**Hand-over after the visit: 400 W AC servo motor with holding brake**

The customer sells motor-and-drive kits under its own name to builders of small machines, and has the hardware made under contract. It needs a motor for vertical axes, which must not drop when power fails. It expects to take 50,000 a year and wants to pay no more than 60 euros each, ex works.

**Output.** 400 W from a 220 V three-phase drive: 1.27 N m at 3000 rpm, 3.81 N m peak. It must still give 400 W at 5000 rpm with the mains 15% low. The drive's stored tuning suits a rotor inertia of 0.5 to 0.7 kg cm2.

**Brake.** It holds at least 1.5 N m without power, with no more than 1.5 degrees of play at the shaft. It releases on 24 V, less 10%, with the motor hot.

**Position.** The drive reads a 23-bit absolute angle over RS-485. Turns must be counted while the power is off; a battery sits in the cable.

**Fit to the machine.** 60 mm square flange, four 5.5 mm holes on a 70 mm circle, pilot 50 h7 and 3 mm high. Shaft 14 h6, 30 mm long, with a 5 mm key and an M5 end thread. Motors stand side by side, so nothing may pass the flange's width. Limits: 135 mm behind the flange face, 75 mm high over the connectors, 1.8 kg.

**Cables.** The customer keeps its present cables. The power plug has six ways for 1 mm pins (three phases, earth, brake pair) and two M2 screws 23.2 mm apart. The encoder plug has seven ways and four M2 screws at 16.4 x 7.8 mm.

**Duty.** Belt pull of 245 N at the middle of the shaft end, together with 74 N along it. Bearings should last 20,000 h at 3000 rpm under both. The motor works in coolant splash, IP67, at up to 40 C.

# The design

## What the numbers ask

400 W at 3000 rpm (314 rad/s) is 1.27 N m; at 5000 rpm it is 0.76 N m. Mains 15% low leave 187 V, and that limit sets the winding.

The bearings' middles lie 9.5 and 98.5 mm behind the flange face. A pull of 245 N, 15 mm in front of it, gives 245 x 113.5 / 89 = 312 N on the front bearing and 67 N on the rear one.

## Getting brake, bearing and encoder into 135 mm

From the flange back come seal, front bearing, stator and rotor, brake, rear bearing and encoder. One 3 mm wall carries the last three.

| Choice | Taken | Alternative | Why it loses |
|---|---|---|---|
| Brake's place | In front of the rear bearing; encoder magnet's face 11.3 mm behind the bearing's middle | Behind the bearing | The 26.4 mm brake makes that overhang 37.7 mm, so shaft tilt moves the magnet three times as far; brake leads must also cross the wall |
| Encoder | Magnet on the shaft, bare sensor board | Closed unit with own bearings, about 35 mm long | Ends near 137 mm, and adds two bearings to the price |
| Housing metal | Die-cast aluminium | Die-cast zinc | About 0.32 kg of aluminium becomes 0.79 kg; the motor reaches 2.0 kg |
| Housing process | Die casting | Milling from bar | The front housing alone needs a 0.7 kg billet for a part of about 0.2 kg; the price aim rules it out |
| Stator | One ring, needle-wound | Twelve loose teeth | More copper fits, but twelve joints then decide the roundness of a bore with 0.4 mm of air |
| Turns a coil | 58 | 64, or 50 | 64 give 193 V at 5000 rpm before any load; 50 raise the peak current to 9 A, over the inner plug's 8 A |

## A winding for low mains

Twelve teeth face ten poles. The stack is 36 mm long, 56 mm across, with a 36 mm bore. Each coil has 58 turns of 0.45 mm wire. I estimate 35 V per 1000 rpm, so 175 V at 5000 rpm, and 182 V with the load's voltage drop. A real drive loses about 5% more and then needs 192 V.

Rated torque with hot magnets takes 2.4 A, peak 7.8 A. Copper loss at rated load is 1.5 x 2.4² x 6.9 ohms hot = 60 W. Epoxy round the coils and a shrink fit carry it to the housing.

The stack is 0.06 to 0.16 mm larger than its bore. When 80 K warmer, aluminium outgrows steel by 56 x 11e-6 x 80 = 0.05 mm, so at least 0.01 mm remains.

## Rotor: cogging, speed and inertia

Twelve slots and ten poles cog 60 times a turn, every 6 degrees. The magnets lie in two rows offset by 3 degrees, so the rows' main pulsations oppose each other. One lamination serves both rows: half the stack is turned over.

At 5000 rpm each 3.1 g magnet pulls outward with about 13.5 N. Ten of them load the 0.15 mm glass band to about 8 MPa.

Two brass rings, 3 and 11 mm long, add 0.165 kg cm2 and bring the inertia to 0.58. With 3 mm at both ends it would be 0.49, below the drive's range.

## Bearings that leave the encoder's gap alone

The rear 6000 locates the shaft. Its outer ring is shut between a lip and the brake's back, so heat hardly moves the sensor's 1 mm gap. The front 6202 floats on an 85 N wave washer.

- Front: with the washer's thrust the equivalent load is 0.56 x 312 + 2.1 x 85 = 353 N. That gives (7650 / 353)³ = 10,200 million turns, or 56,500 h at 3000 rpm.
- Rear: thrust is 85 + 74 = 159 N, equivalent load 0.56 x 67 + 1.55 x 159 = 284 N. That gives (4620 / 284)³ = 4300 million turns, or 23,900 h.

Bending at the front seat is 245 x 24.5 mm on a 15 mm shaft: 18 MPa, or 54 MPa with a notch factor of 3; C45 endures about 250 MPa.

## A brake that holds without power

Six springs of 19.6 N press an armature on a lining disc and a fixed plate. The faces bear from 34 to 38 mm across: 2 x 118 N x 0.42 x 18 mm = 1.78 N m. The disc floats on a 19 mm square hub.

The coil has 1250 turns. Hot and at 21.6 V I estimate a pull of 190 N across the 0.2 mm gap, against 118 N of springs. Ground spacers set that gap; an adjuster would cost parts and a setting step, so there is none.

## Keeping coolant out

The joint's O-ring is squeezed 20%, the cover's 23% and the socket gaskets 21%. Every tapped hole in the housings that opens to the outside is blind. A lip seal closes the shaft.

## Pieces and processes at 50,000 a year

| Pieces | Material | Process and what it asks |
|---|---|---|
| Front and rear housing | Aluminium A380 | Die-cast, turned; draft, 0.4 mm stock on the end faces, scallops that open 2 degrees for slides |
| Cover, shield | Steel DC01 | Stamped |
| Armature, brake plate | Steel DC01 | Stamped, ground where they set the gap |
| Laminations, 72 + 72 | Electrical steel M400-50A | Stamped, bonded |
| Insulators, brake spool | PA6-GF30 V0 | Injection moulded; gates sunk where the rim fits closely |
| Sockets; encoder carrier | PBT-GF30 V0; PBT-GF30 | Moulded round contacts or sleeves |
| Coil pins, contacts | Brass C260 | Headed, plated |
| Shaft | Steel C45 | Turned, milled, hardened at the seal, ground |
| Balance and inertia rings, magnet holder | Brass C360 | Turned |
| Brake body, hub | Sintered steel | Pressed and sintered |
| Friction disc | Bakelite lining | Hot-pressed, faced, broached |
| Spacers; springs | Steel C10C; spring steel | Headed and ground; coiled |
| Gaskets | Rubber NBR | Moulded |
| Star and encoder boards | FR4 | Etched |

Bearings, seal, O-rings, magnets, wire, inner plugs, dowels and screws are bought.

## Leads that can be plugged in blind corners

The power socket's leads drop through a window under it. Three run a quarter turn to a plug on the star board, two go back through notches to the brake's coil, and the earth lead crosses the wall to a bare boss. Seven encoder leads go down a lug and round to the board. Both harnesses are made and tested on the bench.

The height limit leaves 15 mm above the flange. The solder joints therefore lie in and under the sockets, without a raised terminal box.

## Assembly and service

1. Wind, solder and pot the stator. Heat the empty front housing to 190 C and drop the stator in.
2. Slide the energised brake over the rotor's hub, then press on the rear bearing, which keeps it there.
3. Fit the power socket, draw in the rotor, plug in the brake and bolt on the rear housing.
4. Fit the encoder, store its zero angle and close the cover. Press in seal and key.

The encoder is reached under the cover and the seal from the front. A new brake means pulling the rear bearing.

## Check against the brief

- **Rated and peak torque:** 1.27 and 3.81 N m by estimate; to be tested. The drive must be set to 2.4 and 7.8 A.
- **400 W at 5000 rpm, mains 15% low:** missed by 5 V without field weakening, to be tested with it; below 192 V a real drive needs a little. If the customer's drive can't do that, 50 turns of thicker wire need only 166 V, but their 9 A peak asks for a stronger inner plug and as much from the drive.
- **Inertia:** met, 0.58 kg cm2.
- **Brake torque:** 1.78 N m if the lining gives 0.42; to be tested.
- **Brake play:** about 1 degree at nominal sizes. Another 0.065 mm of play on the hub would make it 1.5, so the tolerances of hub, disc and armature slots have to be added up.
- **Brake release, hot at 21.6 V:** to be tested. It should lift up to a gap of 0.29 mm, so only 0.09 mm of wear is allowed. This is a holding brake, not a stopping one. Power can also fail while the load moves, so the drive must then short the motor's phases to slow it; such stops are to be tested at full load and top speed for slip, wear and the current through the inner plug.
- **Position, 23 bits and turns:** to be tested, once sensor chip, turn counter and RS-485 driver are chosen; the model has only their bare board.
- **Flange, shaft, cable plugs:** met for the sizes given. The brief lacks the plugs' contact pitch and keying; these must be checked on the customer's cables before moulds are cut.
- **Width:** met if the foundry holds 0.25 mm either way and the rear housing sits within 0.07 mm of centre, which is still to be worked out from spigot, dowel and turning. Behind the flange both housings are 59.2 mm wide. At 60 mm the shrunk-in stack would swell the front one past the flange by up to 0.16 mm, and paint of up to 0.08 mm a side would do the same to the rear one. Now each reaches 59.2 + 0.16 + 0.25 = 59.61 mm at most, and a flange cast 0.25 mm small still has 59.75 mm. This leaves 1.6 mm of wall over the stator at the middle of each side, and only 0.8 mm under one of the power socket's screw holes; whether these places stand the tightest shrink fit without cracks is to be tested. On a stiff stack that fit asks 71,000 x 0.16 / 56 = 203 MPa of the wall, over A380's yield strength of about 160 MPa. So the fit needs a closer band first, 0.06 to 0.12 mm, and a stress sum for the thin places.
- **Length behind the flange:** met, 118.3 mm over the cover's screws.
- **Height:** met, 68.1 mm.
- **Mass:** met, 1.55 kg.
- **Bearing life:** 23,900 h for fatigue at the nominal preload, but not shown at its limits. 20,000 h allow the washer 96 N, which 0.1 mm more squeeze reaches; its scatter and the housings' lengths must be held to that, or a softer washer taken; grease life to be tested.
- **IP67:** to be tested, above all at the shaft and along the moulded-in contacts.
- **40 C:** to be tested; the winding has no temperature sensor, so that test must also set the drive's overload guard.
- **Price:** not costed; a sum against the 60 euros is due before release. Die casting, stamping, the bare encoder and the fixed brake gap serve it.

## Next

The model below has the winding of 58 turns; the one of 50, with its stronger plug, isn't in it, nor is the closer shrink fit.

1. Agree the power-failure stop with the customer and test it; release waits for it.
2. Ask the customer about field weakening; only the winding and its plug wait for the answer.

design.py (build123d, millimetres) builds the pieces and their assembly, and ends with product, the parts list, where each made piece names the folder of its shop programs. Its other words: bodies: what moves as one, the first standing still; joins: how the copies of a body hold; joints: a tree, each at 0 in the pose drawn; after: joints that move first; flexible: thin and springy; stops: copies that meet at the end of a range; springs: their two ends; cables: drawn only; order: each copy with the way it comes from, and how far; show: about six seconds of the product at work; stands: false if it is held, hung or bolted down; mounted: what a wall, door or bench holds; in_place: wound, tied or threaded where it sits; carries: the load of its use; yearly: how many are made in a year; spec: the ratings, loads, sizes and flows of such a product; drives: what moves each axis; tools: tool points with their payload; tolerances: datums, sizes and fits that matter, by piece. Part 1 of 2:

FILE: design.py
"""400 W AC servo motor with holding brake and absolute encoder, 60 mm flange.

The motor's own frame has Z along the shaft, from the flange face to the rear, and Y up.
A size that ends in _AT is a station along that Z.
"""
from functools import cache
from math import atan2, cos, degrees, hypot, radians, sin, sqrt, tan

from build123d import *


# Frame; flange and pilot are those of the 60 mm servo frame: 4 x 5.5 on 70, pilot 50 h7
FRAME = 60
BODY = 59.2  # both housings behind the flange: room for the shrink fit's swell, the paint and the castings' scatter
HALF = FRAME / 2
FLANGE_T, FLANGE_R, FLANGE_CHAMFER, FLANGE_BLEND = 6.5, 5, 0.8, 0.8
BOLT_CIRCLE, BOLT_HOLE = 70, 5.5
BOLT_XY = BOLT_CIRCLE / 2 * cos(radians(45))
PILOT_D, PILOT_H = 50, 3
DENT_R0, DENT_R1, DENT_ARC, DENT_DEPTH = 19.2, 22.6, 76, 1.8
SCALLOP_R, EDGE_R, FLARE = 5, 1.5, 2
JOINT_AT, BACK_AT = 70, 114.5
STOCK, CAST_R = 0.4, 0.5  # on the machined faces of castings and in their corners
LEAD_IN = 0.4
GATE_W, GATE_SINK = 2.4, 0.5  # where a moulding's rim fits closely, its gate is sunk by the height of the stub

# Bearings and seals: the rear bearing locates the shaft; the front one floats on a wave washer, which preloads both
SEAL_D, SEAL_W, SEAL_AT, SEAL_LAND_D, SEAL_GRIP = 28, 5, -2.9, 26, 0.2
FRONT_BEARING, FRONT_BEARING_AT = (15, 35, 11), 4
REAR_BEARING, ABUTMENT_D, SEAT_LEAD_IN = (10, 26, 8), 22, 0.8
WALL_AT, WALL_T = 94.5, 3  # the wall that carries rear bearing, brake and encoder
LIP_AT = WALL_AT + REAR_BEARING[2]
WASHER_D, WASHER_W, WASHER_T, WASHER_H, WAVES = 34.5, 3, 0.35, 1.2, 4
WASHER_AT = FRONT_BEARING_AT - WASHER_H
FRONT_BOSS_D, FRONT_BOSS_AT, FRONT_FLOOR_AT = 41, 14.3, 3.5
RIBS, RIB_T, RIB_AT, KEY_RIB_AT = 8, 2.7, 10.5, 12.8  # the one long rib clocks the stator
SPIGOT_L, SPIGOT_PLAY, JOINT_CORD, CORD_GROOVE_D, CORD_GROOVE_W = 3.5, 0.03, 1, 54.4, 1.4
DOWEL_D, DOWEL_L, DOWEL_IN, DOWEL_HOLE = 2, 8, 5, 2.1

# Stator: one coil on each tooth, wound for 400 W at 5000 rpm on low mains; 35 V at 1000 rpm and 4.8 ohms
STATOR_D, STATOR_BORE, SHRINK = 56, 36, 0.1  # the shrink fit still grips when hot
STACK_BAND, BORE_BAND = [-0.03, 0.05], [-0.01, 0.01]  # on the laminations' rim and on the housing's bore
SHEET, SHEETS, STACK_AT = 0.5, 72, 19.5
STACK = SHEET * SHEETS
STACK_END = STACK_AT + STACK
TEETH, FIRST_TOOTH, TOOTH_W, SHOE, SHOE_W = 12, 105, 4, 18.9, 7.2
SLOT_FLOOR, SLOT_FILLET, SLOT_OPENING, NEEDLE_WAY = 25.2, 0.3, 1.8, 1.3  # SHOE, SLOT_FLOOR and sizes in _U run out along a tooth
LINER_T, WEDGE_T, WEDGE_V = 0.18, 0.25, 2.45  # a wedge laps 2 over each edge of the liner, and ends WEDGE_V beside the tooth's middle
INSULATOR_D, INSULATOR_T, SADDLE_R, INNER_WALL_H, OUTER_WALL_H = 54.2, 1.5, 0.7, 4, 3.8
POST_T, POST_W, POST_H = 1.3, 2, 5.8  # the posts fence the end turns and carry the star board
RELIEF_D, RELIEF_L = 54.6, 4.5  # room for the front insulator, before the stack's shoulder
PEGS, PEG_R, PEG_HOLE, PEG_PLAY, PEG_L = 3, 26.3, 1.5, 0.2, 1.5
COIL_U = (SHOE + LINER_T + WEDGE_T, SLOT_FLOOR - LINER_T)
COIL_TURNS, COPPER_D = 58, 0.45
WIRE_D, WRAPS = 0.51, 3  # over the enamel; turns of each coil end round its pin
RATED_AMPS, PEAK_AMPS = 2.4, 7.8  # for rated and peak torque with hot magnets
PIN_D, PIN_HEAD, PIN_L, PIN_PITCH, PIN_U = 0.8, 1.1, 6, 4.2, 26.05
STAR_BOARD_D, STAR_BOARD_BORE, STAR_BOARD_T, PIN_HOLE = 54.4, 37, 1, 1
STAR_BOARD_AT = STACK_END + POST_H
PHASE_R, PHASE_ANGLE, PHASE_PITCH = 21.2, 190, 5
RESIN_BORE, RESIN_FRONT_D, RESIN_FRONT_AT, RESIN_REAR_D, RESIN_REAR_AT = 36.2, 52.6, 13.3, 55.7, 63.6
KEY_RIM, KEY_RIM_AT, KEY_SLOT_W = (45, 51), 11, 2.2  # a rim on the resin, slotted for the long rib
GUARD_T, GUARD_AT = 1, 67.6  # a collar on the resin keeps the leads off the rotor

# Rotor: 10 poles in two rows, 0.4 of air round the band, 0.58 kg cm2
POLES, SKEW, CORE_D = 10, 3, 28.9
MAGNET_W, MAGNET_T, MAGNET_EDGE, BAND_T = 8.2, 3, 2.3, 0.15
CORE_RIB_W, CORE_RIB_H, CORE_PLAY = 0.6, 0.5, 0.04
BALANCE_D, FRONT_RING_L, REAR_RING_L, PRESS = 35, 3, 11, 0.04

# Shaft; its end is 14 h6 x 30 with a DIN 6885 keyway, 5 P9, and an M5 centre thread
SHAFT_D, SHAFT_OUT, KEY_ANGLE = 14, 30, -45
KEY_W, KEY_L, KEYWAY_DEPTH, KEYWAY_L, KEY_GRIP = 5, 23, 3, 24.5, 0.02
END_THREAD, END_THREAD_L, END_SINK = 5, 10, 6
JOURNAL_AT, COLLAR_D, FRONT_RING_BORE, CORE_BORE = 3, 19.5, 18, 17
TAB_W, TAB_SLOT_DEPTH = 3, 1.3
HUB_BORE, HUB_AT, HUB_L, HUB_SQUARE, HUB_R, HUB_NOSE = 14, 67, 4.7, 19, 2, 0.4
HUB_FLAT, HUB_PLAY = 6.1, 0.06
NECK_D, TAIL_D, TAIL_AT, TAIL_THREAD_L, TAIL_SINK = 12, 8, 104.8, 7, 4

# Hot and at 21.6 V the coil gives 289 ampere-turns: they pull 190 N across the new gap, and still lift the armature across 0.29
BRAKE_D, BRAKE_BORE, BRAKE_L, BRAKE_RELIEF = 50, 13, 19, 0.5
POT_D0, POT_D1, POT_DEPTH = 25, 37.5, 15
SPOOL_L, SPOOL_WALL, SPOOL_PLAY, SPOOL_DRAFT = 14.9, 1.05, 0.1, 0.13
BRAKE_GAP, ARMATURE_T, DISC_T, PLATE_T = 0.2, 2.8, 2.5, 1.9
ARMATURE_D, ARMATURE_BORE, PLATE_D, PLATE_BORE = 49, 13.4, 51, 34
DISC_D, DISC_RECESS, DISC_BOSS_D, DISC_BOSS_L, DISC_PLAY, DISC_MOUTH = 38, 0.3, 32, 1.8, 0.08, 0.5
BRAKE_CIRCLE_R, SPACER_ANGLE, MOUNT_R, MOUNT_ANGLE, BRAKE_DOWEL_ANGLE = 22, 30, 21, 15, 285
SPACER_D, SPACER_PLAY = 4.5, 0.15
SPACER_L = BRAKE_GAP + ARMATURE_T + DISC_T
SPRINGS, SPRING_D, SPRING_WIRE, SPRING_COILS, SPRING_FREE, SPRING_POCKET = 6, 3.6, 0.6, 10, 14.2, 10
SPRING_L, SPRING_POCKET_D = SPRING_POCKET + BRAKE_GAP, SPRING_D + 0.3
SLOT_W, SLOT_ROOT, NOTCH_ROOT = 7, 17.5, 21
POLE_AT = WALL_AT - BRAKE_L
ARMATURE_AT = POLE_AT - BRAKE_GAP - ARMATURE_T
DISC_AT = ARMATURE_AT - DISC_T
PLATE_AT = DISC_AT - PLATE_T

# Rear housing and cover
EAR_T, TIE_XY, TIE_POCKET_R = 5, (26.6, 16.6), 3.5
JOINT_DOWEL_XY = (TIE_XY[0], -TIE_XY[1])
BULGE_Y, BULGE_R = 26.5, 1.2
LUG_TOP, LUG_LIP, LUG_ROOT, LUG_R = 31.9, 25.3, 21.4, 2.5
BRAKE_ROOM_D, BRAKE_SEAT_D, BRAKE_SEAT_L, ENCODER_ROOM_D = 52, 50.15, 2.5, 49.4
REAR_BOSS_D, SHIELD_AT, STUD_R, STUD_D = 31.5, 104, 17, 5.6
EARTH_R, EARTH_ANGLE, EARTH_AT, EARTH_FACE = 20.5, 215, 100, 6
EARTH_WAY_R, EARTH_WAY_D = 20.4, 6  # the ring lug passes through it
COVER_XY, COVER_T, COVER_INSET = (14, 25), 1, 0.8
DOME_R0, DOME_R1, DOME_H, DOME_BEND = 22.7, 19.5, 2.5, 2
COVER_RING, COVER_GROOVE_BORE, COVER_GROOVE_W, COVER_GROOVE_DEPTH = (50, 1.5), 50.4, 1.85, 1.15  # the O-ring is squeezed 23% and fills 83%

# Encoder
SHIELD_D, SHIELD_BORE, SHIELD_T = 41, 14, 1
HOLDER_D, HOLDER_GRIP, HOLDER_WEB, TARGET_D, TARGET_T = 12.5, 2.6, 2.2, 8, 2.5  # the holder clamps the rear bearing's inner ring
HOLDER_H, HOLDER_HOLE, HOLDER_SINK = HOLDER_GRIP + HOLDER_WEB + TARGET_T, 3.2, 6.9
CHIP_GAP, CHIP_H = 1, 1.2
ENCODER_D, ENCODER_T, ENCODER_FLAT, HARNESS_ANGLE, ENCODER_DOWEL_L = 42, 1.2, 18.2, 240, 14
ENCODER_AT = LIP_AT + HOLDER_H + CHIP_GAP + CHIP_H
LIMITER_D, LIMITER_L = 4, ENCODER_AT - SHIELD_AT - SHIELD_T  # brass sleeves in the carrier's posts take the screws' load
CARRIER_D, CARRIER_WALL, CARRIER_RING_H, CARRIER_ARM_H, CARRIER_POST_D, CARRIER_EYE_D = 27.5, 1.6, 3, 2, 6.2, 4.6

# Inner connectors: the header's length, width and height, and how far its plug stands in it and out of it
HARNESS_PLUG, HARNESS_MOUTH = (5.35, 9, 3.2, 3.2, 1.8), 15
PHASE_PLUG = (2.4, 14, 3.6, 1.1, 1.3)
BRAKE_PLUG, BRAKE_PLUG_AT = (2.8, SLOT_W, 4.4, 1.8, 1.3), 80
PLUG_WALL, PLUG_GRIP = 0.7, 0.04

# Sockets
POWER_X, POWER_AT, POWER_BASE, POWER_SHROUD = -1.5, 60.4, (27.4, 18.6), (15.2, 12)
POWER_SCREWS, POWER_EAR, POWER_DECK, POWER_H, POWER_SKIRT = (23.2, 13.8), 2.2, 3.5, 7.5, 0.5
POWER_PITCH, POWER_ROW, POWER_PIN = 3.15, 2.8, (1, -0.6, 2.15, 6.5)  # a contact: diameter, and the heights of tail, collar and tip
POWER_WALL, POWER_FLOOR, POWER_CORNER, POWER_ROOT = 1, POWER_DECK - 0.3, 0.6, 0.5  # the shroud's inside corners are round, upright and at the floors
WELL, WELL_X, WELL_WALL, PARTITION_H, LEDGE_W, LEDGE_H = (3.4, 2.8), 3.05, 0.8, 6.6, 0.45, 5.9
POWER_HOLLOW, BARRIER_T, INSERT_D, INSERT_L = (13, 9.6, 1.6), 0.8, 3, 2.5
SLEEVE_D, SLEEVE_L, SLEEVE_GRIP = 1.8, 2.8, 0.08  # over each mains tail and its solder joint
SEAT_TOP, SEAT = HALF + 0.6, (26.8, 16.8)  # the seat under the power socket
SIGNAL_X, SIGNAL_AT, SIGNAL_BASE, SIGNAL_SHROUD = 19, 100.5, (20.6, 11.6), (9.4, 7.2)
SIGNAL_SCREWS, SIGNAL_EAR, SIGNAL_DECK, SIGNAL_H, SIGNAL_KEY = 16.8, 1, 2.4, 5.8, 1.1
SIGNAL_PLUG_HOLES = (16.4, 7.8)
SIGNAL_PITCH, SIGNAL_ROW, SIGNAL_PIN = 1.95, 1.1, (0.8, -1.4, 0.85, 4.8)

# The sockets seat on the housings; their gaskets lie in recesses and line the ways of the leads
PAD_T, PAD_FITTED, PAD_ROOM, PAD_R, COLLAR_WALL, WAY_R = 1.2, 0.95, 0.6, 2, 1, 1.5
POWER_PAD, SIGNAL_PAD = (17.6, 15.6), (12, 9)
WINDOW = [(0, 0, 14, 12), (2.4, 0, 13.8, 11.8), (5, 0, 13.6, 11.6)]  # depth, offset, width and length of each level
CHUTE = [(0, 0, 9.4, 6.2), (4, 0, 9.2, 6), (9, 1.1, 6.8, 5.8), (13, 1.1, 6.6, 5.6), (19, 1.1, 6.3, 5.3)]  # the harness plug passes it edgewise

# Clearance holes and depths of threads
CLEAR = {2: 2.2, 2.5: 2.7, 3: 3.4}
PITCH = {2: 0.4, 2.5: 0.45, 3: 0.5, 5: 0.8}
TIE_DEPTH, COVER_DEPTH, STUD_DEPTH, LUG_DEPTH, SPACER_DEPTH, MOUNT_DEPTH, SOCKET_DEPTH = 6.5, 5, 6, 4, 6, 6, 2.7
SOCKET_DRILLED = 3.35  # these holes stay blind in the wall over the stator
REAM_STOCK, REAM_ROOM = 0.1, 0.7  # on the diameter of a dowel's hole, and drilled below it

BASE = (Align.CENTER, Align.CENTER, Align.MIN)
FLIP = Rot(X=180)


def polar(r, angle):
    return r * cos(radians(angle)), r * sin(radians(angle))


def ring_of(r, count, start=0):
    return [polar(r, start + 360 * k / count) for k in range(count)]


def four_times(point):
    """A point and its copies at each quarter turn."""
    return ring_of(hypot(*point), 4, degrees(atan2(point[1], point[0])))


def grid(width, length, x=0, y=0):
    return [(x + i * width / 2, y + j * length / 2) for i in (-1, 1) for j in (-1, 1)]


def run(length, angle):
    """How far a face of that length leans at that angle."""
    return length * tan(radians(angle))


def half_section(*points):
    """A closed outline of (radius, z), to be revolved about Z; a third number rounds that corner."""
    with BuildSketch(Plane.XZ) as section:
        Polygon(*[p[:2] for p in points], align=None)
        for r, z, radius in (p for p in points if len(p) == 3):
            fillet(section.vertices().sort_by_distance((r, z, 0))[0], radius)
    return section.sketch


def sleeve_section(bore, outside, length, inner=0.0, outer=0.0):
    """The half section of a ring on z = 0, with chamfers at both ends of its bore and its rim."""
    a, b = bore / 2, outside / 2
    points = [(a, inner), (a + inner, 0), (b - outer, 0), (b, outer), (b, length - outer), (b - outer, length), (a + inner, length), (a, length - inner)]
    return half_section(*dict.fromkeys(points))


def drilled_depth(d, depth):
    return depth + 2.5 * PITCH[d]


def tapped_section(d, depth, drilled):
    """A blind tapped hole that runs from z = 0 down: thread, core hole and the drill's point."""
    core, floor = (d - PITCH[d]) / 2, drilled or drilled_depth(d, depth)
    return half_section((0, 0), (d / 2, 0), (d / 2, -depth), (core, -depth), (core, -floor), (0, -floor - run(core, 20)))


@cache
def tapped_hole(d, depth, drilled=None):
    with BuildPart() as hole:
        revolve(tapped_section(d, depth, drilled), Axis.Z)
    return hole.part


def blind_hole(d, depth):
    """A drilled hole that runs from z = 0 down."""
    with BuildPart() as hole:
        revolve(half_section((0, 0), (d / 2, 0), (d / 2, -depth), (0, -depth - run(d / 2, 20))), Axis.Z)
    return hole.part


@cache
def dowel_seat():
    """A reamed hole that runs from z = 0 down."""
    with BuildPart() as hole:
        Cylinder(DOWEL_D / 2, DOWEL_IN, align=(Align.CENTER, Align.CENTER, Align.MAX))
        add(blind_hole(DOWEL_D - REAM_STOCK, DOWEL_IN + REAM_ROOM))
    return hole.part


def corner_cut(centre, radius):
    """A corner taken out toward +X and +Y, round about centre, with flanks that open for the dies."""
    back = radius / sin(radians(45 + FLARE)) * cos(radians(45))
    x, y, far = centre[0] - back, centre[1] - back, 16
    with BuildSketch() as cut:
        Polygon((x, y), (x + far, y - run(far, FLARE)), (x + far, y + far), (x - run(far, FLARE), y + far), align=None)
        fillet(cut.vertices().sort_by_distance((x, y, 0))[0], radius)
    return cut.sketch


def sharp_corners(sketch):
    edges = sketch.edges()
    tangents = lambda v: [e.tangent_at(t) for e in edges for t in (0, 1) if (e.position_at(t) - Vector(v)).length < 1e-4]
    return [v for v in sketch.vertices() if abs(Vector.dot(*tangents(v))) < 0.99]


@cache
def body_outline(pockets=False, bulge=False):
    """The square with its four scallops; behind the ears also the pockets of the tie screws, and from the lug on the bulge for the harness."""
    with BuildSketch() as outline:
        Rectangle(BODY, BODY)
        for quarter in range(4):
            if bulge and quarter == 0:
                add(corner_cut((BOLT_XY - SCALLOP_R + BULGE_R, BULGE_Y + BULGE_R), BULGE_R), mode=Mode.SUBTRACT)
            else:
                add(corner_cut((BOLT_XY, BOLT_XY), SCALLOP_R), rotation=90 * quarter, mode=Mode.SUBTRACT)
            if pockets:
                add(corner_cut(TIE_XY, TIE_POCKET_R), rotation=90 * quarter, mode=Mode.SUBTRACT)
        fillet(sharp_corners(outline.sketch), EDGE_R)
    return outline.sketch


def top_plane(x, height, station):
    """A plane that faces up, with its y toward the rear."""
    return Plane((x, height, station), x_dir=(-1, 0, 0), z_dir=(0, 1, 0))


def lead_way(levels, inset=0.0):
    """A passage for leads, from z = 0 toward +Z."""
    with BuildPart() as passage:
        for depth, offset_x, width, length in levels:
            with BuildSketch(Plane.XY.offset(depth)):
                with Locations((offset_x, 0)):
                    RectangleRounded(width - 2 * inset, length - 2 * inset, WAY_R - inset)
        loft(ruled=True)
    return passage.part


def pad_recess(pad):
    with BuildPart() as recess:
        with BuildSketch():
            RectangleRounded(pad[0] + PAD_ROOM, pad[1] + PAD_ROOM, PAD_R + PAD_ROOM / 2)
        extrude(amount=PAD_FITTED, taper=2)
    return recess.part


# ---------------------------------------------------------------- housings

def dent_outline(inset):
    with BuildSketch() as dent:
        Circle(DENT_R1 - inset)
        Circle(DENT_R0 + inset, mode=Mode.SUBTRACT)
        apex = inset / sin(radians(DENT_ARC / 2))
        Polygon((apex, 0), (FRAME, -run(FRAME - apex, DENT_ARC / 2)), (FRAME, run(FRAME - apex, DENT_ARC / 2)), align=None, mode=Mode.INTERSECT)
        fillet(dent.vertices().filter_by(lambda v: abs(v.Y) > 1), 0.6)
    return dent.sketch


def front_room():
    """What the cores leave hollow in the front housing: seal bore, bearing boss and the stator's room"""
    end, seat, mouth, boss = JOINT_AT + STOCK, FRONT_BEARING[1] / 2 - STOCK, STATOR_D / 2 - 0.25, FRONT_BOSS_D / 2
    return half_section(
        (0, -PILOT_H), (SEAL_D / 2 - 0.3, -PILOT_H), (SEAL_D / 2 - 0.7, SEAL_AT + SEAL_W - STOCK), (SEAL_LAND_D / 2 - 0.65, SEAL_AT + SEAL_W - STOCK),
        (SEAL_LAND_D / 2 - 0.35, WASHER_AT + STOCK), (seat - 0.45, WASHER_AT + STOCK, CAST_R), (seat + 0.15, FRONT_BOSS_AT),
        (boss, FRONT_BOSS_AT, 0.8), (boss + 0.6, FRONT_FLOOR_AT, 1.5), (mouth - run(end - FRONT_FLOOR_AT, 1), FRONT_FLOOR_AT, 1.5), (mouth, end), (0, end))


@cache
def front_casting():
    """The front housing as it leaves the die."""
    end, wall, boss = JOINT_AT + STOCK, STATOR_D / 2, FRONT_BOSS_D / 2
    with BuildPart() as casting:
        # flange, its back drafted for the side slides
        with BuildSketch(Plane.XY.offset(-STOCK)):
            RectangleRounded(FRAME, FRAME, FLANGE_R)
        extrude(amount=FLANGE_T + 1)
        chamfer(casting.edges().group_by(Axis.Z)[0], FLANGE_CHAMFER + STOCK)
        revolve(half_section((BOLT_CIRCLE / 2 - 10, FLANGE_T + 0.25), (BOLT_CIRCLE / 2 + 10, FLANGE_T - 0.25), (BOLT_CIRCLE / 2 + 10, 9), (0, 9), (0, FLANGE_T + 0.25)), Axis.Z, mode=Mode.SUBTRACT)
        fillet(casting.edges().filter_by(lambda e: e.center().Z > FLANGE_T - 1 and hypot(*tuple(e @ 0.5)[:2]) > HALF - 1), FLANGE_BLEND)
        # scalloped body and pilot
        extrude(Plane.XY.offset(FLANGE_T / 2) * body_outline(), amount=end - FLANGE_T / 2)
        revolve(half_section((0, -PILOT_H), (PILOT_D / 2 + STOCK, -PILOT_H), (PILOT_D / 2 + STOCK + 0.15, -STOCK, CAST_R), (PILOT_D / 2 + 2, -STOCK), (0, 1)), Axis.Z)
        # four arc pockets in the pilot
        for quarter in range(4):
            turn = Rot(Z=90 * quarter)
            loft([turn * Pos(Z=-PILOT_H) * dent_outline(0), turn * Pos(Z=DENT_DEPTH - PILOT_H) * dent_outline(0.3)], ruled=True, mode=Mode.SUBTRACT)
        revolve(front_room(), Axis.Z, mode=Mode.SUBTRACT)
        # ribs from the boss to the wall, the lowest one longer
        for k in range(RIBS):
            with BuildSketch(Plane.XY.offset(FRONT_FLOOR_AT - 0.5).rotated((0, 0, 360 * k / RIBS))):
                with Locations((0, -(boss + wall) / 2)):
                    Rectangle(RIB_T, wall - boss + 1)
            extrude(amount=(RIB_AT if k else KEY_RIB_AT) - FRONT_FLOOR_AT + 0.5, taper=3)
        # seat and window under the power socket
        with BuildSketch(top_plane(POWER_X, SEAT_TOP, POWER_AT)):
            RectangleRounded(*SEAT, 1)
        extrude(amount=-1.5)
        add(top_plane(POWER_X, SEAT_TOP, POWER_AT).location * FLIP * lead_way(WINDOW), mode=Mode.SUBTRACT)
    return casting.part


def make_front_housing():
    bore, seat, seal_end = STATOR_D / 2, FRONT_BEARING[1] / 2, SEAL_AT + SEAL_W
    with BuildPart() as housing:
        add(front_casting())
        # turned from the rear: joint face, stator bore and bearing seat
        revolve(half_section(
            (0, STACK_AT - RELIEF_L), (RELIEF_D / 2, STACK_AT - RELIEF_L), (RELIEF_D / 2, STACK_AT), (bore, STACK_AT), (bore, JOINT_AT - 0.3), (bore + 0.3, JOINT_AT),
            (FRAME, JOINT_AT), (FRAME, JOINT_AT + 1), (0, JOINT_AT + 1)), Axis.Z, mode=Mode.SUBTRACT)
        revolve(half_section(
            (0, -PILOT_H), (SEAL_D / 2 + LEAD_IN, -PILOT_H), (SEAL_D / 2, LEAD_IN - PILOT_H), (SEAL_D / 2, seal_end), (SEAL_LAND_D / 2, seal_end),
            (SEAL_LAND_D / 2, WASHER_AT), (seat, WASHER_AT), (seat, FRONT_BOSS_AT - LEAD_IN), (seat + LEAD_IN, FRONT_BOSS_AT), (0, FRONT_BOSS_AT)), Axis.Z, mode=Mode.SUBTRACT)
        # turned from the front: pilot and flange face
        revolve(half_section((PILOT_D / 2 - 0.5, -PILOT_H), (FRAME, -PILOT_H), (FRAME, 0), (PILOT_D / 2, 0), (PILOT_D / 2, 0.5 - PILOT_H)), Axis.Z, mode=Mode.SUBTRACT)
        with Locations(Plane(origin=(0, 0, 0), z_dir=(0, 0, -1))):
            with PolarLocations(BOLT_CIRCLE / 2, 4, 45):
                CounterSinkHole(BOLT_HOLE / 2, BOLT_HOLE / 2 + LEAD_IN, FLANGE_T + 1, 90)
        with Locations(*[(x, y, JOINT_AT) for x, y in four_times(TIE_XY)]):
            add(tapped_hole(3, TIE_DEPTH), mode=Mode.SUBTRACT)
        with Locations((*JOINT_DOWEL_XY, JOINT_AT)):
            add(dowel_seat(), mode=Mode.SUBTRACT)
        with Locations(top_plane(POWER_X, SEAT_TOP, POWER_AT)):
            with Locations(*grid(*POWER_SCREWS)):
                add(tapped_hole(2, SOCKET_DEPTH, SOCKET_DRILLED), mode=Mode.SUBTRACT)
    return housing.part


def rear_z(station):
    """The rear housing's origin lies in its joint face."""
    return station - JOINT_AT


def lug_plan():
    """The lug from above; it narrows outward for the side slide."""
    half_x, half_y = SIGNAL_BASE[0] / 2, SIGNAL_BASE[1] / 2
    root = half_y + run(SIGNAL_BASE[0], 1.5)
    with BuildSketch() as plan:
        Polygon((-half_x, -half_y), (half_x, -root), (half_x, root), (-half_x, half_y), align=None)
        fillet(plan.vertices(), 1.5)
    return plan.sketch


def chute():
    """The gasket's recess in the lug, and the harness's way from there into the encoder's room"""
    with BuildPart() as way:
        add(pad_recess(SIGNAL_PAD))
        add(Pos(Z=PAD_FITTED) * lead_way(CHUTE))
    return top_plane(SIGNAL_X, LUG_TOP, rear_z(SIGNAL_AT)).location * FLIP * way.part


def board_holes(turn=0):
    """For the screws of shield, carrier and encoder board, whose +X points to the harness."""
    return ring_of(STUD_R, 3, turn + 60)


def board_dowels(turn=0):
    return ring_of(STUD_R, 2, turn + 90)


def rear_room():
    """What the cores leave hollow in the rear housing: the brake's room and the bearing seat in front, the encoder's room behind"""
    back, wall, floor, lip = rear_z(BACK_AT) + STOCK, rear_z(WALL_AT), rear_z(WALL_AT) + WALL_T, rear_z(LIP_AT) - STOCK
    top, front, step = rear_z(SHIELD_AT) + STOCK, -SPIGOT_L, wall - BRAKE_SEAT_L
    room, seat, boss = BRAKE_ROOM_D / 2, REAR_BEARING[1] / 2, REAR_BOSS_D / 2
    return half_section(
        (0, front), (room, front), (room - run(step - front, 1.8), step), (BRAKE_D / 2 - 0.25, step + 0.3), (BRAKE_D / 2 - 0.45, wall - STOCK), (seat - 0.25, wall - STOCK),
        (seat - 0.7, lip), (ABUTMENT_D / 2 - 0.55, lip), (ABUTMENT_D / 2 - 0.3, top), (boss, top), (boss + 0.4, floor, 1),
        (ENCODER_ROOM_D / 2 - run(back - floor, 1), floor, CAST_R), (ENCODER_ROOM_D / 2, back), (0, back))


@cache
def rear_casting():
    """The rear housing as it leaves the die."""
    back, floor = rear_z(BACK_AT) + STOCK, rear_z(WALL_AT) + WALL_T
    top, lug_z, front = rear_z(SHIELD_AT) + STOCK, rear_z(SIGNAL_AT), -SPIGOT_L
    lug_edge, pocket = SIGNAL_X + SIGNAL_BASE[0] / 2, TIE_XY[0] - TIE_POCKET_R
    with BuildPart() as casting:
        # ears, pocketed body, bulge and spigot
        extrude(Plane.XY.offset(-STOCK) * body_outline(), amount=EAR_T + STOCK)
        extrude(Plane.XY.offset(EAR_T) * body_outline(True), amount=lug_z - EAR_T)
        extrude(Plane.XY.offset(lug_z) * body_outline(True, True), amount=back - lug_z)
        revolve(half_section((0, front), (STATOR_D / 2 + STOCK, front), (STATOR_D / 2 + STOCK + 0.15, -STOCK, CAST_R), (STATOR_D / 2 + 1.3, -STOCK), (0, 1)), Axis.Z)
        # lug of the encoder socket, blending into its sloping underside
        with BuildPart():
            extrude(top_plane(SIGNAL_X, LUG_TOP, lug_z) * lug_plan(), amount=-14)
            with BuildSketch(Plane.XY.offset(lug_z)) as under:
                Polygon((pocket - 0.1, 0), (FRAME, 0), (FRAME, FRAME), (lug_edge, FRAME), (lug_edge, LUG_LIP), (pocket - 0.1, LUG_ROOT), align=None)
                fillet(under.vertices().sort_by_distance((lug_edge, LUG_LIP, 0))[0], LUG_R)
            extrude(amount=10, both=True, mode=Mode.SUBTRACT)
        revolve(rear_room(), Axis.Z, mode=Mode.SUBTRACT)
        # studs for the encoder's screws and dowels, and the earth boss
        with Locations(*[(x, y, floor - 0.5) for x, y in board_holes(HARNESS_ANGLE) + board_dowels(HARNESS_ANGLE)]):
            Cone(STUD_D / 2 + 0.4, STUD_D / 2, top - floor + 0.5, align=BASE)
        with BuildSketch(Plane.XY.offset(floor - 0.5)):
            with Locations(polar(EARTH_R, EARTH_ANGLE)):
                Rectangle(ENCODER_ROOM_D / 2 - REAR_BOSS_D / 2 + 2, EARTH_FACE + 0.4, rotation=EARTH_ANGLE)
        extrude(amount=rear_z(EARTH_AT) + STOCK - floor + 0.5, taper=4)
        add(chute(), mode=Mode.SUBTRACT)
    return casting.part


def lug_holes():
    """Two for the socket's own screws, and four for those of the cable's plug."""
    return [(side * SIGNAL_SCREWS / 2, 0) for side in (-1, 1)] + grid(*SIGNAL_PLUG_HOLES)


def wall_holes():
    """Diameter and places: for the brake's screws, for its dowel, and for the earth lead."""
    return [(CLEAR[2.5], ring_of(MOUNT_R, 3, MOUNT_ANGLE)), (DOWEL_HOLE, [polar(MOUNT_R, BRAKE_DOWEL_ANGLE)]), (EARTH_WAY_D, [(0, EARTH_WAY_R)])]


def make_rear_housing():
    spigot, seat, wall, lip = (STATOR_D - SPIGOT_PLAY) / 2, REAR_BEARING[1] / 2, rear_z(WALL_AT), rear_z(LIP_AT)
    top, back, brake_seat, earth = rear_z(SHIELD_AT), rear_z(BACK_AT), BRAKE_SEAT_D / 2, (*polar(EARTH_R, EARTH_ANGLE), rear_z(EARTH_AT))
    with BuildPart() as housing:
        add(rear_casting())
        # turned from the front: spigot with the O-ring's groove, joint face, brake seat and bearing seat
        revolve(half_section(
            (spigot - 0.5, -SPIGOT_L), (FRAME, -SPIGOT_L), (FRAME, 0), (CORD_GROOVE_D / 2, 0), (CORD_GROOVE_D / 2, -CORD_GROOVE_W),
            (spigot, -CORD_GROOVE_W), (spigot, 0.5 - SPIGOT_L)), Axis.Z, mode=Mode.SUBTRACT)
        # and from the rear: the top of the bearing boss, and the cover's face
        revolve(half_section(
            (0, wall - 4), (brake_seat, wall - 4), (brake_seat, wall), (seat + SEAT_LEAD_IN, wall), (seat, wall + SEAT_LEAD_IN), (seat, lip), (ABUTMENT_D / 2, lip),
            (ABUTMENT_D / 2, top), (STUD_R + STUD_D, top), (STUD_R + STUD_D, back), (FRAME, back), (FRAME, back + 1), (0, back + 1)), Axis.Z, mode=Mode.SUBTRACT)
        # milled: the groove of the cover's O-ring, and a bare face for the earth lug
        with BuildSketch(Plane.XY.offset(back)):
            Circle(COVER_GROOVE_BORE / 2 + COVER_GROOVE_W)
            Circle(COVER_GROOVE_BORE / 2, mode=Mode.SUBTRACT)
        extrude(amount=-COVER_GROOVE_DEPTH, mode=Mode.SUBTRACT)
        with BuildSketch(Plane(origin=earth)):
            SlotCenterToCenter(EARTH_FACE, EARTH_FACE, rotation=EARTH_ANGLE + 90)
        extrude(amount=1, mode=Mode.SUBTRACT)
        with Locations(earth):
            Hole(3 / 2, EARTH_AT - WALL_AT + 1)
        with Locations(*[(x, y, EAR_T) for x, y in four_times(TIE_XY)]):
            Hole(CLEAR[3] / 2, EAR_T + 1)
        with Locations(Pos(*JOINT_DOWEL_XY) * FLIP):
            add(blind_hole(DOWEL_HOLE, DOWEL_L - DOWEL_IN + 1), mode=Mode.SUBTRACT)
        for d, places in wall_holes():
            with Locations(*[(x, y, wall) for x, y in places]):
                Hole(d / 2, WALL_T + 1)
        with Locations(*[(x, y, back) for x, y in four_times(COVER_XY)]):
            add(tapped_hole(2.5, COVER_DEPTH), mode=Mode.SUBTRACT)
        with Locations(*[(x, y, top) for x, y in board_holes(HARNESS_ANGLE)]):
            add(tapped_hole(2.5, STUD_DEPTH), mode=Mode.SUBTRACT)
        with Locations(*[(x, y, top) for x, y in board_dowels(HARNESS_ANGLE)]):
            add(dowel_seat(), mode=Mode.SUBTRACT)
        with Locations(top_plane(SIGNAL_X, LUG_TOP, rear_z(SIGNAL_AT))):
            with Locations(*lug_holes()):
                add(tapped_hole(2, LUG_DEPTH), mode=Mode.SUBTRACT)
    return housing.part


def cover_outline():
    with BuildSketch() as outline:
        add(body_outline(True, True))
        offset(amount=-COVER_INSET)
    return outline.sketch


def dome_line(outside, rim):
    """One face of the cover, from its axis out to rim: (radius, z) with the bend radii."""
    t = COVER_T * outside
    shift = (t - COVER_T) * tan(atan2(DOME_H, DOME_R0 - DOME_R1) / 2)
    return [(0, DOME_H + t), (DOME_R1 + shift, DOME_H + t, DOME_BEND + t), (DOME_R0 + shift, t, DOME_BEND + COVER_T - t), (rim, t)]


def make_cover():
    with BuildPart() as cover:
        revolve(half_section(*dome_line(True, FRAME), *dome_line(False, FRAME)[::-1]), Axis.Z)
        extrude(cover_outline(), amount=10, both=True, mode=Mode.INTERSECT)
        with Locations(*four_times(COVER_XY)):
            Hole(CLEAR[2.5] / 2)
    return cover.part


# ---------------------------------------------------------------- stator

def beside_tooth(u0, u1, v):
    """What lies from u0 to u1 along the two teeth of the slot on +X, and further than v from their middles."""
    with BuildSketch() as room:
        with Locations(Rot(Z=-180 / TEETH) * Pos(u0, v)):
            Rectangle(u1 - u0, u1, align=Align.MIN)
        split(bisect_by=Plane.XZ)
        mirror(about=Plane.XZ)
    return room.sketch


def slot_outline(inset=0.0):
    """The room between two teeth, with its walls moved in by inset."""
    with BuildSketch() as slot:
        add(beside_tooth(SHOE + inset, SLOT_FLOOR - inset, TOOTH_W / 2 + inset))
        fillet(slot.vertices().filter_by(lambda v: abs(v.Y) > SLOT_OPENING), SLOT_FILLET - inset)
    return slot.sketch


@cache
def stator_inside(bore):
    """The bore with its twelve open slots; a tooth lies on +X."""
    with BuildSketch() as inside:
        Circle(bore / 2)
        with PolarLocations(0, TEETH, 180 / TEETH):
            add(slot_outline())
            Rectangle(SHOE + SLOT_OPENING, SLOT_OPENING, align=(Align.MIN, Align.CENTER))
    return inside.sketch


def make_stator_lamination():
    with BuildPart() as sheet:
        with BuildSketch():
            Circle((STATOR_D + SHRINK) / 2)
            add(stator_inside(STATOR_BORE), mode=Mode.SUBTRACT)
            with PolarLocations(PEG_R, PEGS):
                Circle(PEG_HOLE / 2, mode=Mode.SUBTRACT)
        extrude(amount=SHEET)
    return sheet.part


def make_slot_liner():
    with BuildPart() as liner:
        with BuildSketch():
            add(slot_outline())
            add(slot_outline(LINER_T), mode=Mode.SUBTRACT)
            Rectangle(SHOE + SLOT_OPENING, NEEDLE_WAY, align=(Align.MIN, Align.CENTER), mode=Mode.SUBTRACT)
        extrude(amount=STACK + 2 * INSULATOR_T)
    return liner.part


def wedge_outline():
    return beside_tooth(SHOE + LINER_T, COIL_U[0], WEDGE_V)


def make_slot_wedge():
    with BuildPart() as wedge:
        extrude(wedge_outline(), amount=STACK + 2 * INSULATOR_T, dir=(0, 0, 1))
    return wedge.part


def saddle_cut():
    """What rounds the edges of a spoke for the wire."""
    with BuildPart() as cut:
        with BuildSketch(Plane.YZ.offset(SHOE + SLOT_FILLET)):
            Rectangle(TOOTH_W + 1, 2 * INSULATOR_T, align=(Align.CENTER, Align.MIN))
            RectangleRounded(TOOTH_W, 2 * INSULATOR_T, SADDLE_R, mode=Mode.SUBTRACT)
        extrude(amount=SLOT_FLOOR - SHOE - 2 * SLOT_FILLET)
    return cut.part


@cache
def insulator_body():
    """It covers an end of the stack from z = 0, and holds the end turns between two walls."""
    rim, wall = INSULATOR_D / 2, OUTER_WALL_H - INSULATOR_T
    with BuildPart() as insulator:
        # a ring on the yoke, with a flat at each tooth
        with Locations((0, 0, INSULATOR_T)):
            Cone(rim, rim - 0.03, wall, align=BASE)
        with BuildSketch(Plane.XY.offset(INSULATOR_T)):
            RegularPolygon(SLOT_FLOOR, TEETH, major_radius=False, rotation=180 / TEETH)
        extrude(amount=wall, taper=-0.5, mode=Mode.SUBTRACT)
        # the plate with its spokes
        with BuildSketch():
            Circle(rim)
            add(stator_inside(STATOR_BORE), mode=Mode.SUBTRACT)
        extrude(amount=INSULATOR_T)
        with PolarLocations(0, TEETH):
            add(saddle_cut(), mode=Mode.SUBTRACT)
        # a wall on each shoe, and a post on each flat
        with BuildSketch(Plane.XY.offset(INSULATOR_T)):
            with PolarLocations(SHOE, TEETH):
                Rectangle(2, SHOE_W, align=(Align.MAX, Align.CENTER))
            Circle(STATOR_BORE / 2, mode=Mode.SUBTRACT)
        extrude(amount=INNER_WALL_H - INSULATOR_T, taper=0.5)
        with BuildSketch(Plane.XY.offset(OUTER_WALL_H)):
            with PolarLocations(SLOT_FLOOR + 0.1, TEETH):
                Rectangle(POST_T, POST_W, align=(Align.MIN, Align.CENTER))
        extrude(amount=POST_H - OUTER_WALL_H, taper=1)
        # pegs locate it on the stack
        with BuildSketch():
            with PolarLocations(PEG_R, PEGS):
                Circle((PEG_HOLE - PEG_PLAY) / 2)
        extrude(amount=-PEG_L, taper=3)
    return insulator.part


def make_front_insulator():
    with BuildPart() as insulator:
        add(insulator_body())
        # a flat on the rim keeps the gate's stub off the housing
        with BuildSketch(Plane.XY.offset(OUTER_WALL_H)):
            with Locations((GATE_SINK - INSULATOR_D / 2, 0)):
                Rectangle(2, INSULATOR_D, align=(Align.MAX, Align.CENTER))
        extrude(amount=-OUTER_WALL_H, taper=1, mode=Mode.SUBTRACT)
    return insulator.part


def coil_pin_profile():
    """Its head anchors it in the insulator."""
    r = PIN_D / 2
    return [(0, 0), (PIN_HEAD / 2, 0), (PIN_HEAD / 2, r), (r, r), (r, PIN_L - 0.3), (r - 0.15, PIN_L), (0, PIN_L)]


def make_coil_pin():
    with BuildPart() as pin:
        revolve(half_section(*coil_pin_profile()), Axis.Z)
    return pin.part


def pin_places(first_tooth=FIRST_TOOTH):
    """Both pins of each coil, counter-clockwise from the first tooth."""
    r, lean = hypot(PIN_U, PIN_PITCH / 2), degrees(atan2(PIN_PITCH / 2, PIN_U))
    return [polar(r, first_tooth + 360 * k / TEETH + side * lean) for k in range(TEETH) for side in (-1, 1)]


def make_rear_insulator():
    with BuildPart() as insulator:
        add(insulator_body())
        with Locations(*[(x, y, INSULATOR_T) for x, y in pin_places(0)]):
            add(make_coil_pin(), mode=Mode.SUBTRACT)
    return insulator.part


def coil_ends():
    """Where the coil's two ends are wrapped on their pins."""
    return [Plane((STACK / 2 + OUTER_WALL_H, side * PIN_PITCH / 2, PIN_U - SHOE), z_dir=(1, 0, 0), x_dir=(0, 0, -1)) for side in (-1, 1)]


@cache
def coil_envelope():
    """X runs along the stack and Z out along the tooth; the turns lie as high over the ends as in the slot, up to the needle's way."""
    half_pitch = 180 / TEETH
    half_width = run(COIL_U[0], half_pitch) - NEEDLE_WAY / 2 / cos(radians(half_pitch))
    build = half_width - TOOTH_W / 2 - LINER_T
    with BuildPart() as coil:
        with BuildSketch(Plane.XY.offset(COIL_U[0] - SHOE)):
            RectangleRounded(STACK + 2 * (INSULATOR_T + build), 2 * half_width, build + LINER_T)
        extrude(amount=COIL_U[1] - COIL_U[0], taper=-half_pitch)
        with Locations(*coil_ends()):
            Cylinder(PIN_D / 2 + WIRE_D, WRAPS * WIRE_D, align=BASE)
            Box(PIN_U - COIL_U[1] + WIRE_D, WIRE_D, WIRE_D, align=(Align.MIN, Align.CENTER, Align.MIN))
    return coil.part


def make_coil():
    with BuildPart() as coil:
        add(coil_envelope())
        Box(STACK + 2 * INSULATOR_T, TOOTH_W + 2 * LINER_T, COIL_U[1] - SHOE, align=BASE, mode=Mode.SUBTRACT)
        with Locations(*coil_ends()):
            Cylinder(PIN_D / 2 + 0.02, WRAPS * WIRE_D, align=BASE, mode=Mode.SUBTRACT)
    return coil.part


def make_star_board():
    with BuildPart() as board:
        with BuildSketch():
            Circle(STAR_BOARD_D / 2)
            Circle(STAR_BOARD_BORE / 2, mode=Mode.SUBTRACT)
            with Locations(*pin_places()):
                Circle(PIN_HOLE / 2, mode=Mode.SUBTRACT)
        extrude(amount=STAR_BOARD_T)
    return board.part


def coil_places():
    on_tooth = Plane((SHOE, 0, STACK_AT + STACK / 2), x_dir=(0, 0, 1), z_dir=(1, 0, 0))
    return [Rot(Z=FIRST_TOOTH + 360 * k / TEETH) * on_tooth.location for k in range(TEETH)]


def phase_header_place():
    """The middle of its mouth, which faces the rear."""
    return Rot(Z=PHASE_ANGLE) * Plane((PHASE_R, 0, STAR_BOARD_AT + STAR_BOARD_T + PHASE_PLUG[0]), x_dir=(0, 0, 1), z_dir=(1, 0, 0)).location


def make_potting():
    """Resin cast round the wound stator in a shut mould, on a mandrel in the bore; it buries end turns, pins and star board, and fills the slots."""
    bore, front, rear, boss = RESIN_BORE / 2, RESIN_FRONT_D / 2, RESIN_REAR_D / 2, FRONT_BOSS_D / 2
    start, end, over_boss = STACK_AT - INSULATOR_T, STACK_END + INSULATOR_T, FRONT_BOSS_AT + 0.4
    with BuildPart() as resin:
        # front cap, with the slotted rim
        revolve(half_section(
            (bore, start), (bore, over_boss), (boss + 0.1, over_boss), (KEY_RIM[0] / 2 - 0.3, RESIN_FRONT_AT), (KEY_RIM[0] / 2, KEY_RIM_AT), (KEY_RIM[1] / 2, KEY_RIM_AT),
            (KEY_RIM[1] / 2 + 0.3, RESIN_FRONT_AT), (front, RESIN_FRONT_AT), (front, start)), Axis.Z)
        with Locations((0, 0, KEY_RIM_AT)):
            Box(KEY_SLOT_W, FRAME, RESIN_FRONT_AT - KEY_RIM_AT, align=(Align.CENTER, Align.MAX, Align.MIN), mode=Mode.SUBTRACT)
        # rear cap, with the guard
        revolve(half_section(
            (bore, end), (rear, end), (rear, RESIN_REAR_AT - 1.1), (rear - 1.1, RESIN_REAR_AT), (bore + GUARD_T + 0.2, RESIN_REAR_AT), (bore + GUARD_T, GUARD_AT), (bore, GUARD_AT)), Axis.Z)
        # bars in the slots' mouths and in the needle's ways
        with BuildSketch(Plane.XY.offset(start)):
            with PolarLocations(bore + 0.1, TEETH, FIRST_TOOTH + 180 / TEETH):
                Rectangle(SLOT_FLOOR - bore + 0.4, NEEDLE_WAY - 0.1, align=(Align.MIN, Align.CENTER))
            with PolarLocations(0, TEETH, FIRST_TOOTH + 180 / TEETH):
                add(wedge_outline(), mode=Mode.SUBTRACT)
        extrude(amount=end - start)
        # less what is buried in it
        with Locations(Pos(Z=STACK_AT) * Rot(Z=FIRST_TOOTH) * FLIP, Pos(Z=STACK_END) * Rot(Z=FIRST_TOOTH)):
            add(insulator_body(), mode=Mode.SUBTRACT)
        with Locations(*coil_places()):
            add(coil_envelope(), mode=Mode.SUBTRACT)
        with BuildSketch(Plane.XY.offset(STAR_BOARD_AT)):
            Circle(STAR_BOARD_D / 2)
            Circle(STAR_BOARD_BORE / 2, mode=Mode.SUBTRACT)
        extrude(amount=STAR_BOARD_T, mode=Mode.SUBTRACT)
        with Locations(*[(x, y, end) for x, y in pin_places()]):
            add(make_coil_pin(), mode=Mode.SUBTRACT)
        with Locations(phase_header_place()):
            Box(*PHASE_PLUG[:3], align=(Align.MAX, Align.CENTER, Align.CENTER), mode=Mode.SUBTRACT)
    return resin.part


# ---------------------------------------------------------------- rotor

def shaft_steps():
    """Each diameter with the station at which it ends, from the output end to the tail."""
    return [
        (SHAFT_D, JOURNAL_AT), (FRONT_BEARING[0] + 0.01, FRONT_BEARING_AT + FRONT_BEARING[2]), (COLLAR_D, STACK_AT - FRONT_RING_L),
        (FRONT_RING_BORE, STACK_AT - 0.3), (CORE_BORE, HUB_AT), (HUB_BORE - HUB_PLAY, HUB_AT + HUB_L), (NECK_D, WALL_AT),
        (REAR_BEARING[0] + 0.01, LIP_AT - 0.2), (TAIL_D - 0.02, TAIL_AT)]

def shaft_profile(steps):
    """(radius, z) along the shaft, with a lead-in at every step."""
    points = [(SHAFT_D / 2 - 1, -SHAFT_OUT), (steps[0][0] / 2, steps[0][0] / 2 - SHAFT_D / 2 + 1 - SHAFT_OUT)]
    for (d, z), (after, _) in zip(steps, [*steps[1:], (0, 0)]):
        if after > d:
            points += [(d / 2, z), (after / 2 - 0.3, z), (after / 2, z + 0.3)]
        else:
            points += [(d / 2, z - 0.3), (d / 2 - 0.3, z), (after / 2, z)]
    return points[:-1]


def keyways():
    """Width, floor radius and the stations of the cutter's two end positions, for the output key and for the laminations' tabs."""
    return [
        (KEY_W - KEY_GRIP, SHAFT_D / 2 - KEYWAY_DEPTH, -SHAFT_OUT - KEY_W, KEYWAY_L - SHAFT_OUT - KEY_W / 2),
        (TAB_W, CORE_BORE / 2 - TAB_SLOT_DEPTH, STACK_AT, HUB_AT + 1)]


def make_shaft():
    with BuildPart() as shaft:
        revolve(half_section((0, -SHAFT_OUT), *shaft_profile(shaft_steps()), (0, TAIL_AT)), Axis.Z)
        for width, floor, start, end in keyways():
            with BuildSketch(Plane.YZ.offset(floor)):
                with Locations((0, (start + end) / 2)):
                    SlotCenterToCenter(end - start, width, rotation=90)
            extrude(amount=5, mode=Mode.SUBTRACT)
        # a flat drives the brake's hub
        with Locations((HUB_FLAT - HUB_PLAY / 2, 0, HUB_AT)):
            Box(HUB_BORE, HUB_BORE, HUB_L, align=(Align.MIN, Align.CENTER, Align.MIN), mode=Mode.SUBTRACT)
        with Locations(Plane(origin=(0, 0, -SHAFT_OUT), z_dir=(0, 0, -1))):
            add(tapped_hole(END_THREAD, END_THREAD_L), mode=Mode.SUBTRACT)
            CounterSinkHole(END_THREAD / 2, END_SINK / 2, 2, 60)
        with Locations((0, 0, TAIL_AT)):
            add(tapped_hole(3, TAIL_THREAD_L), mode=Mode.SUBTRACT)
            CounterSinkHole(1.5, TAIL_SINK / 2, 2, 60)
    return shaft.part


def make_output_key():
    """DIN 6885 form AB; X is its height above the keyway's floor, Z runs from its square end."""
    with BuildPart() as key:
        with BuildSketch(Plane.YZ):
            Rectangle(KEY_W, KEY_L - KEY_W / 2, align=(Align.CENTER, Align.MIN))
            with Locations((0, KEY_L - KEY_W / 2)):
                Circle(KEY_W / 2)
        extrude(amount=KEY_W)
        chamfer(key.faces().filter_by(Axis.X).edges().filter_by(lambda e: e.center().Z > 1), 0.25)
    return key.part


def rotor_sheet_faces():
    """Rim and bore. The tab is half the skew off a pole, so a half stack turned over offsets the second row."""
    with BuildSketch() as rim:
        Circle(CORE_D / 2)
        with PolarLocations(CORE_D / 2, POLES, 180 / POLES + SKEW / 2):
            Rectangle(2 * CORE_RIB_H, CORE_RIB_W)
    with BuildSketch() as bore:
        Circle((CORE_BORE + CORE_PLAY) / 2)
        with Locations((CORE_BORE / 2 - TAB_SLOT_DEPTH + 0.2, 0)):
            Rectangle(3, TAB_W - CORE_PLAY, align=(Align.MIN, Align.CENTER), mode=Mode.SUBTRACT)
    return rim.sketch, bore.sketch


def make_rotor_lamination():
    rim, bore = rotor_sheet_faces()
    with BuildPart() as sheet:
        extrude(rim, amount=SHEET)
        extrude(bore, amount=SHEET, mode=Mode.SUBTRACT)
    return sheet.part


def make_magnet():
    r, half = CORE_D / 2, MAGNET_W / 2
    foot = sqrt(r * r - half * half)
    with BuildPart() as magnet:
        with BuildSketch():
            with BuildLine():
                inner = ThreePointArc((foot, -half), (r, 0), (foot, half))
                crown = ThreePointArc((foot + MAGNET_EDGE, -half), (r + MAGNET_T, 0), (foot + MAGNET_EDGE, half))
                Line(inner @ 0, crown @ 0)
                Line(inner @ 1, crown @ 1)
            make_face()
        extrude(amount=STACK / 2, dir=(0, 0, 1))
    return magnet.part


def make_magnet_band():
    with BuildPart() as band:
        revolve(sleeve_section(CORE_D + 2 * MAGNET_T, CORE_D + 2 * (MAGNET_T + BAND_T), STACK), Axis.Z)
    return band.part


def make_balance_ring():
    with BuildPart() as ring:
        revolve(sleeve_section(FRONT_RING_BORE - PRESS, BALANCE_D, FRONT_RING_L, 0.3, 0.3), Axis.Z)
    return ring.part


def make_inertia_ring():
    with BuildPart() as ring:
        revolve(sleeve_section(CORE_BORE - PRESS, BALANCE_D, REAR_RING_L, 0.3, 0.3), Axis.Z)
    return ring.part


# ---------------------------------------------------------------- bearings, dowels and seals

def bearing_ring(sizes, outer):
    bore, outside, width = sizes
    split = bore + 0.32 * (outside - bore)
    with BuildPart() as ring:
        revolve(sleeve_section(split + 0.5, outside, width, outer=0.3) if outer else sleeve_section(bore, split, width), Axis.Z)
        with Locations((0, 0, width / 2)):
            Torus(split / 2, width / 8 + 0.04 * outer, mode=Mode.SUBTRACT if outer else Mode.ADD)
    return ring.part


def make_front_bearing_inner():
    return bearing_ring(FRONT_BEARING, False)


def make_front_bearing_outer():
    return bearing_ring(FRONT_BEARING, True)


def make_rear_bearing_inner():
    return bearing_ring(REAR_BEARING, False)


def make_rear_bearing_outer():
    return bearing_ring(REAR_BEARING, True)


def make_wave_washer():
    """As fitted between the housing's shoulder and the front bearing."""
    rise, steps = WASHER_H - WASHER_T, 12
    with BuildPart() as washer:
        for wave in range(WAVES):
            for step in range(steps + 1):
                angle = 360 / WAVES * (wave + step / steps)
                with BuildSketch(Plane.XZ.rotated((0, 0, angle))):
                    with Locations(((WASHER_D - WASHER_W) / 2, WASHER_T / 2 + rise * (1 - cos(radians(WAVES * angle))) / 2)):
                        Rectangle(WASHER_W, WASHER_T)
            loft()
    return washer.part


def dowel(length):
    with BuildPart() as pin:
        Cylinder(DOWEL_D / 2, length, align=BASE)
        chamfer(pin.edges().filter_by(GeomType.CIRCLE), 0.2)
    return pin.part


def make_dowel():
    return dowel(DOWEL_L)


def make_encoder_dowel():
    return dowel(ENCODER_DOWEL_L)


def make_oil_seal():
    r, rim = SHAFT_D / 2, (SEAL_D + SEAL_GRIP) / 2
    with BuildPart() as seal:
        revolve(half_section(
            (r, 0.5), (r + 1.3, 0.5), (r + 1.6, 0), (r + 2, 0), (r + 2.2, 0.5), (rim - 1.5, 0.5), (rim - 1.3, 0), (rim - 0.3, 0), (rim, 0.3), (rim, SEAL_W - 0.5), (rim - 0.3, SEAL_W),
            (rim - 1.3, SEAL_W), (rim - 1.3, 1.8), (r + 2, 1.8), (r + 2.2, 4.3), (r + 1, 4.3), (r - 0.1, 3.4), (r + 0.9, 1.9), (r + 0.9, 1.4), (r, 0.9)), Axis.Z)
        # six pads on its face
        with BuildSketch(Plane.XY.offset(0.2)):
            with PolarLocations(r + 4, 6, 90):
                Rectangle(3.4, 2.6)
        extrude(amount=0.5)
    return seal.part


def o_ring(bore, cord):
    with BuildPart() as ring:
        Torus((bore + cord) / 2, cord / 2)
    return ring.part


def make_joint_o_ring():
    return o_ring(STATOR_D - 2 * JOINT_CORD, JOINT_CORD)


def make_cover_o_ring():
    return o_ring(*COVER_RING)


# ---------------------------------------------------------------- brake

def lead_notch(root):
    with BuildSketch() as notch:
        with Locations((0, root)):
            RectangleRounded(SLOT_W, 12, 1.5, align=(Align.CENTER, Align.MIN))
    return notch.sketch


def brake_body_outline():
    with BuildSketch() as outline:
        Circle(BRAKE_D / 2)
        add(lead_notch(SLOT_ROOT), mode=Mode.SUBTRACT)
    return outline.sketch


def brake_relief(stock):
    depth = BRAKE_RELIEF + stock
    with BuildPart() as relief:
        with Locations((0, 0, BRAKE_L - BRAKE_RELIEF)):
            Cone(ABUTMENT_D / 2 - BRAKE_RELIEF, ABUTMENT_D / 2 + stock, depth, align=BASE)
    return relief.part


def make_brake_body():
    """The pole faces lie at z = 0; the back shuts the rear bearing's outer ring in its seat, and is relieved for the inner one."""
    with BuildPart() as body:
        extrude(brake_body_outline(), amount=BRAKE_L)
        Hole(BRAKE_BORE / 2)
        revolve(sleeve_section(POT_D0, POT_D1, POT_DEPTH), Axis.Z, mode=Mode.SUBTRACT)
        with PolarLocations(BRAKE_CIRCLE_R, SPRINGS):
            Cylinder(SPRING_POCKET_D / 2, SPRING_POCKET, align=BASE, mode=Mode.SUBTRACT)
        with Locations(*[Pos(x, y) * Rot(X=180) for x, y in ring_of(BRAKE_CIRCLE_R, 3, SPACER_ANGLE)]):
            add(tapped_hole(2.5, SPACER_DEPTH), mode=Mode.SUBTRACT)
        add(brake_relief(0), mode=Mode.SUBTRACT)
        with Locations(*[(x, y, BRAKE_L) for x, y in ring_of(MOUNT_R, 3, MOUNT_ANGLE)]):
            add(tapped_hole(2.5, MOUNT_DEPTH), mode=Mode.SUBTRACT)
        with Locations((*polar(MOUNT_R, BRAKE_DOWEL_ANGLE), BRAKE_L)):
            add(dowel_seat(), mode=Mode.SUBTRACT)
    return body.part


def winding_room(rim):
    """The spool's groove out to rim; its flanks open for the slides."""
    barrel = POT_D0 / 2 + SPOOL_PLAY + SPOOL_WALL
    flank = SPOOL_WALL - run(rim - barrel, 1)
    return half_section((barrel, SPOOL_WALL, 0.3), (rim, flank), (rim, SPOOL_L - flank), (barrel, SPOOL_L - SPOOL_WALL, 0.3))


def make_brake_spool():
    bore, rim = POT_D0 / 2 + SPOOL_PLAY, POT_D1 / 2 - 2 * SPOOL_PLAY
    with BuildPart() as spool:
        revolve(half_section((bore + SPOOL_DRAFT, 0), (rim, 0), (rim, SPOOL_L), (bore, SPOOL_L)), Axis.Z)
        revolve(winding_room(rim), Axis.Z, mode=Mode.SUBTRACT)
        # a notch in the front flange keeps the gate's stub off the brake body
        with BuildSketch():
            with Locations((0, rim - GATE_SINK)):
                RectangleRounded(GATE_W + 1, 2, 0.4, align=(Align.CENTER, Align.MIN))
        extrude(amount=SPOOL_WALL, mode=Mode.SUBTRACT)
    return spool.part


def make_brake_coil():
    with BuildPart() as coil:
        revolve(winding_room(POT_D1 / 2 - 0.3), Axis.Z)
    return coil.part


def armature_outline():
    with BuildSketch() as outline:
        Circle(ARMATURE_D / 2)
        with PolarLocations(BRAKE_CIRCLE_R + 3, 3, SPACER_ANGLE):
            SlotCenterToCenter(6, SPACER_D + SPACER_PLAY, mode=Mode.SUBTRACT)
        add(lead_notch(NOTCH_ROOT), mode=Mode.SUBTRACT)
        fillet(sharp_corners(outline.sketch), 1)
    return outline.sketch


def make_armature():
    with BuildPart() as armature:
        extrude(armature_outline(), amount=ARMATURE_T)
        Hole(ARMATURE_BORE / 2)
    return armature.part
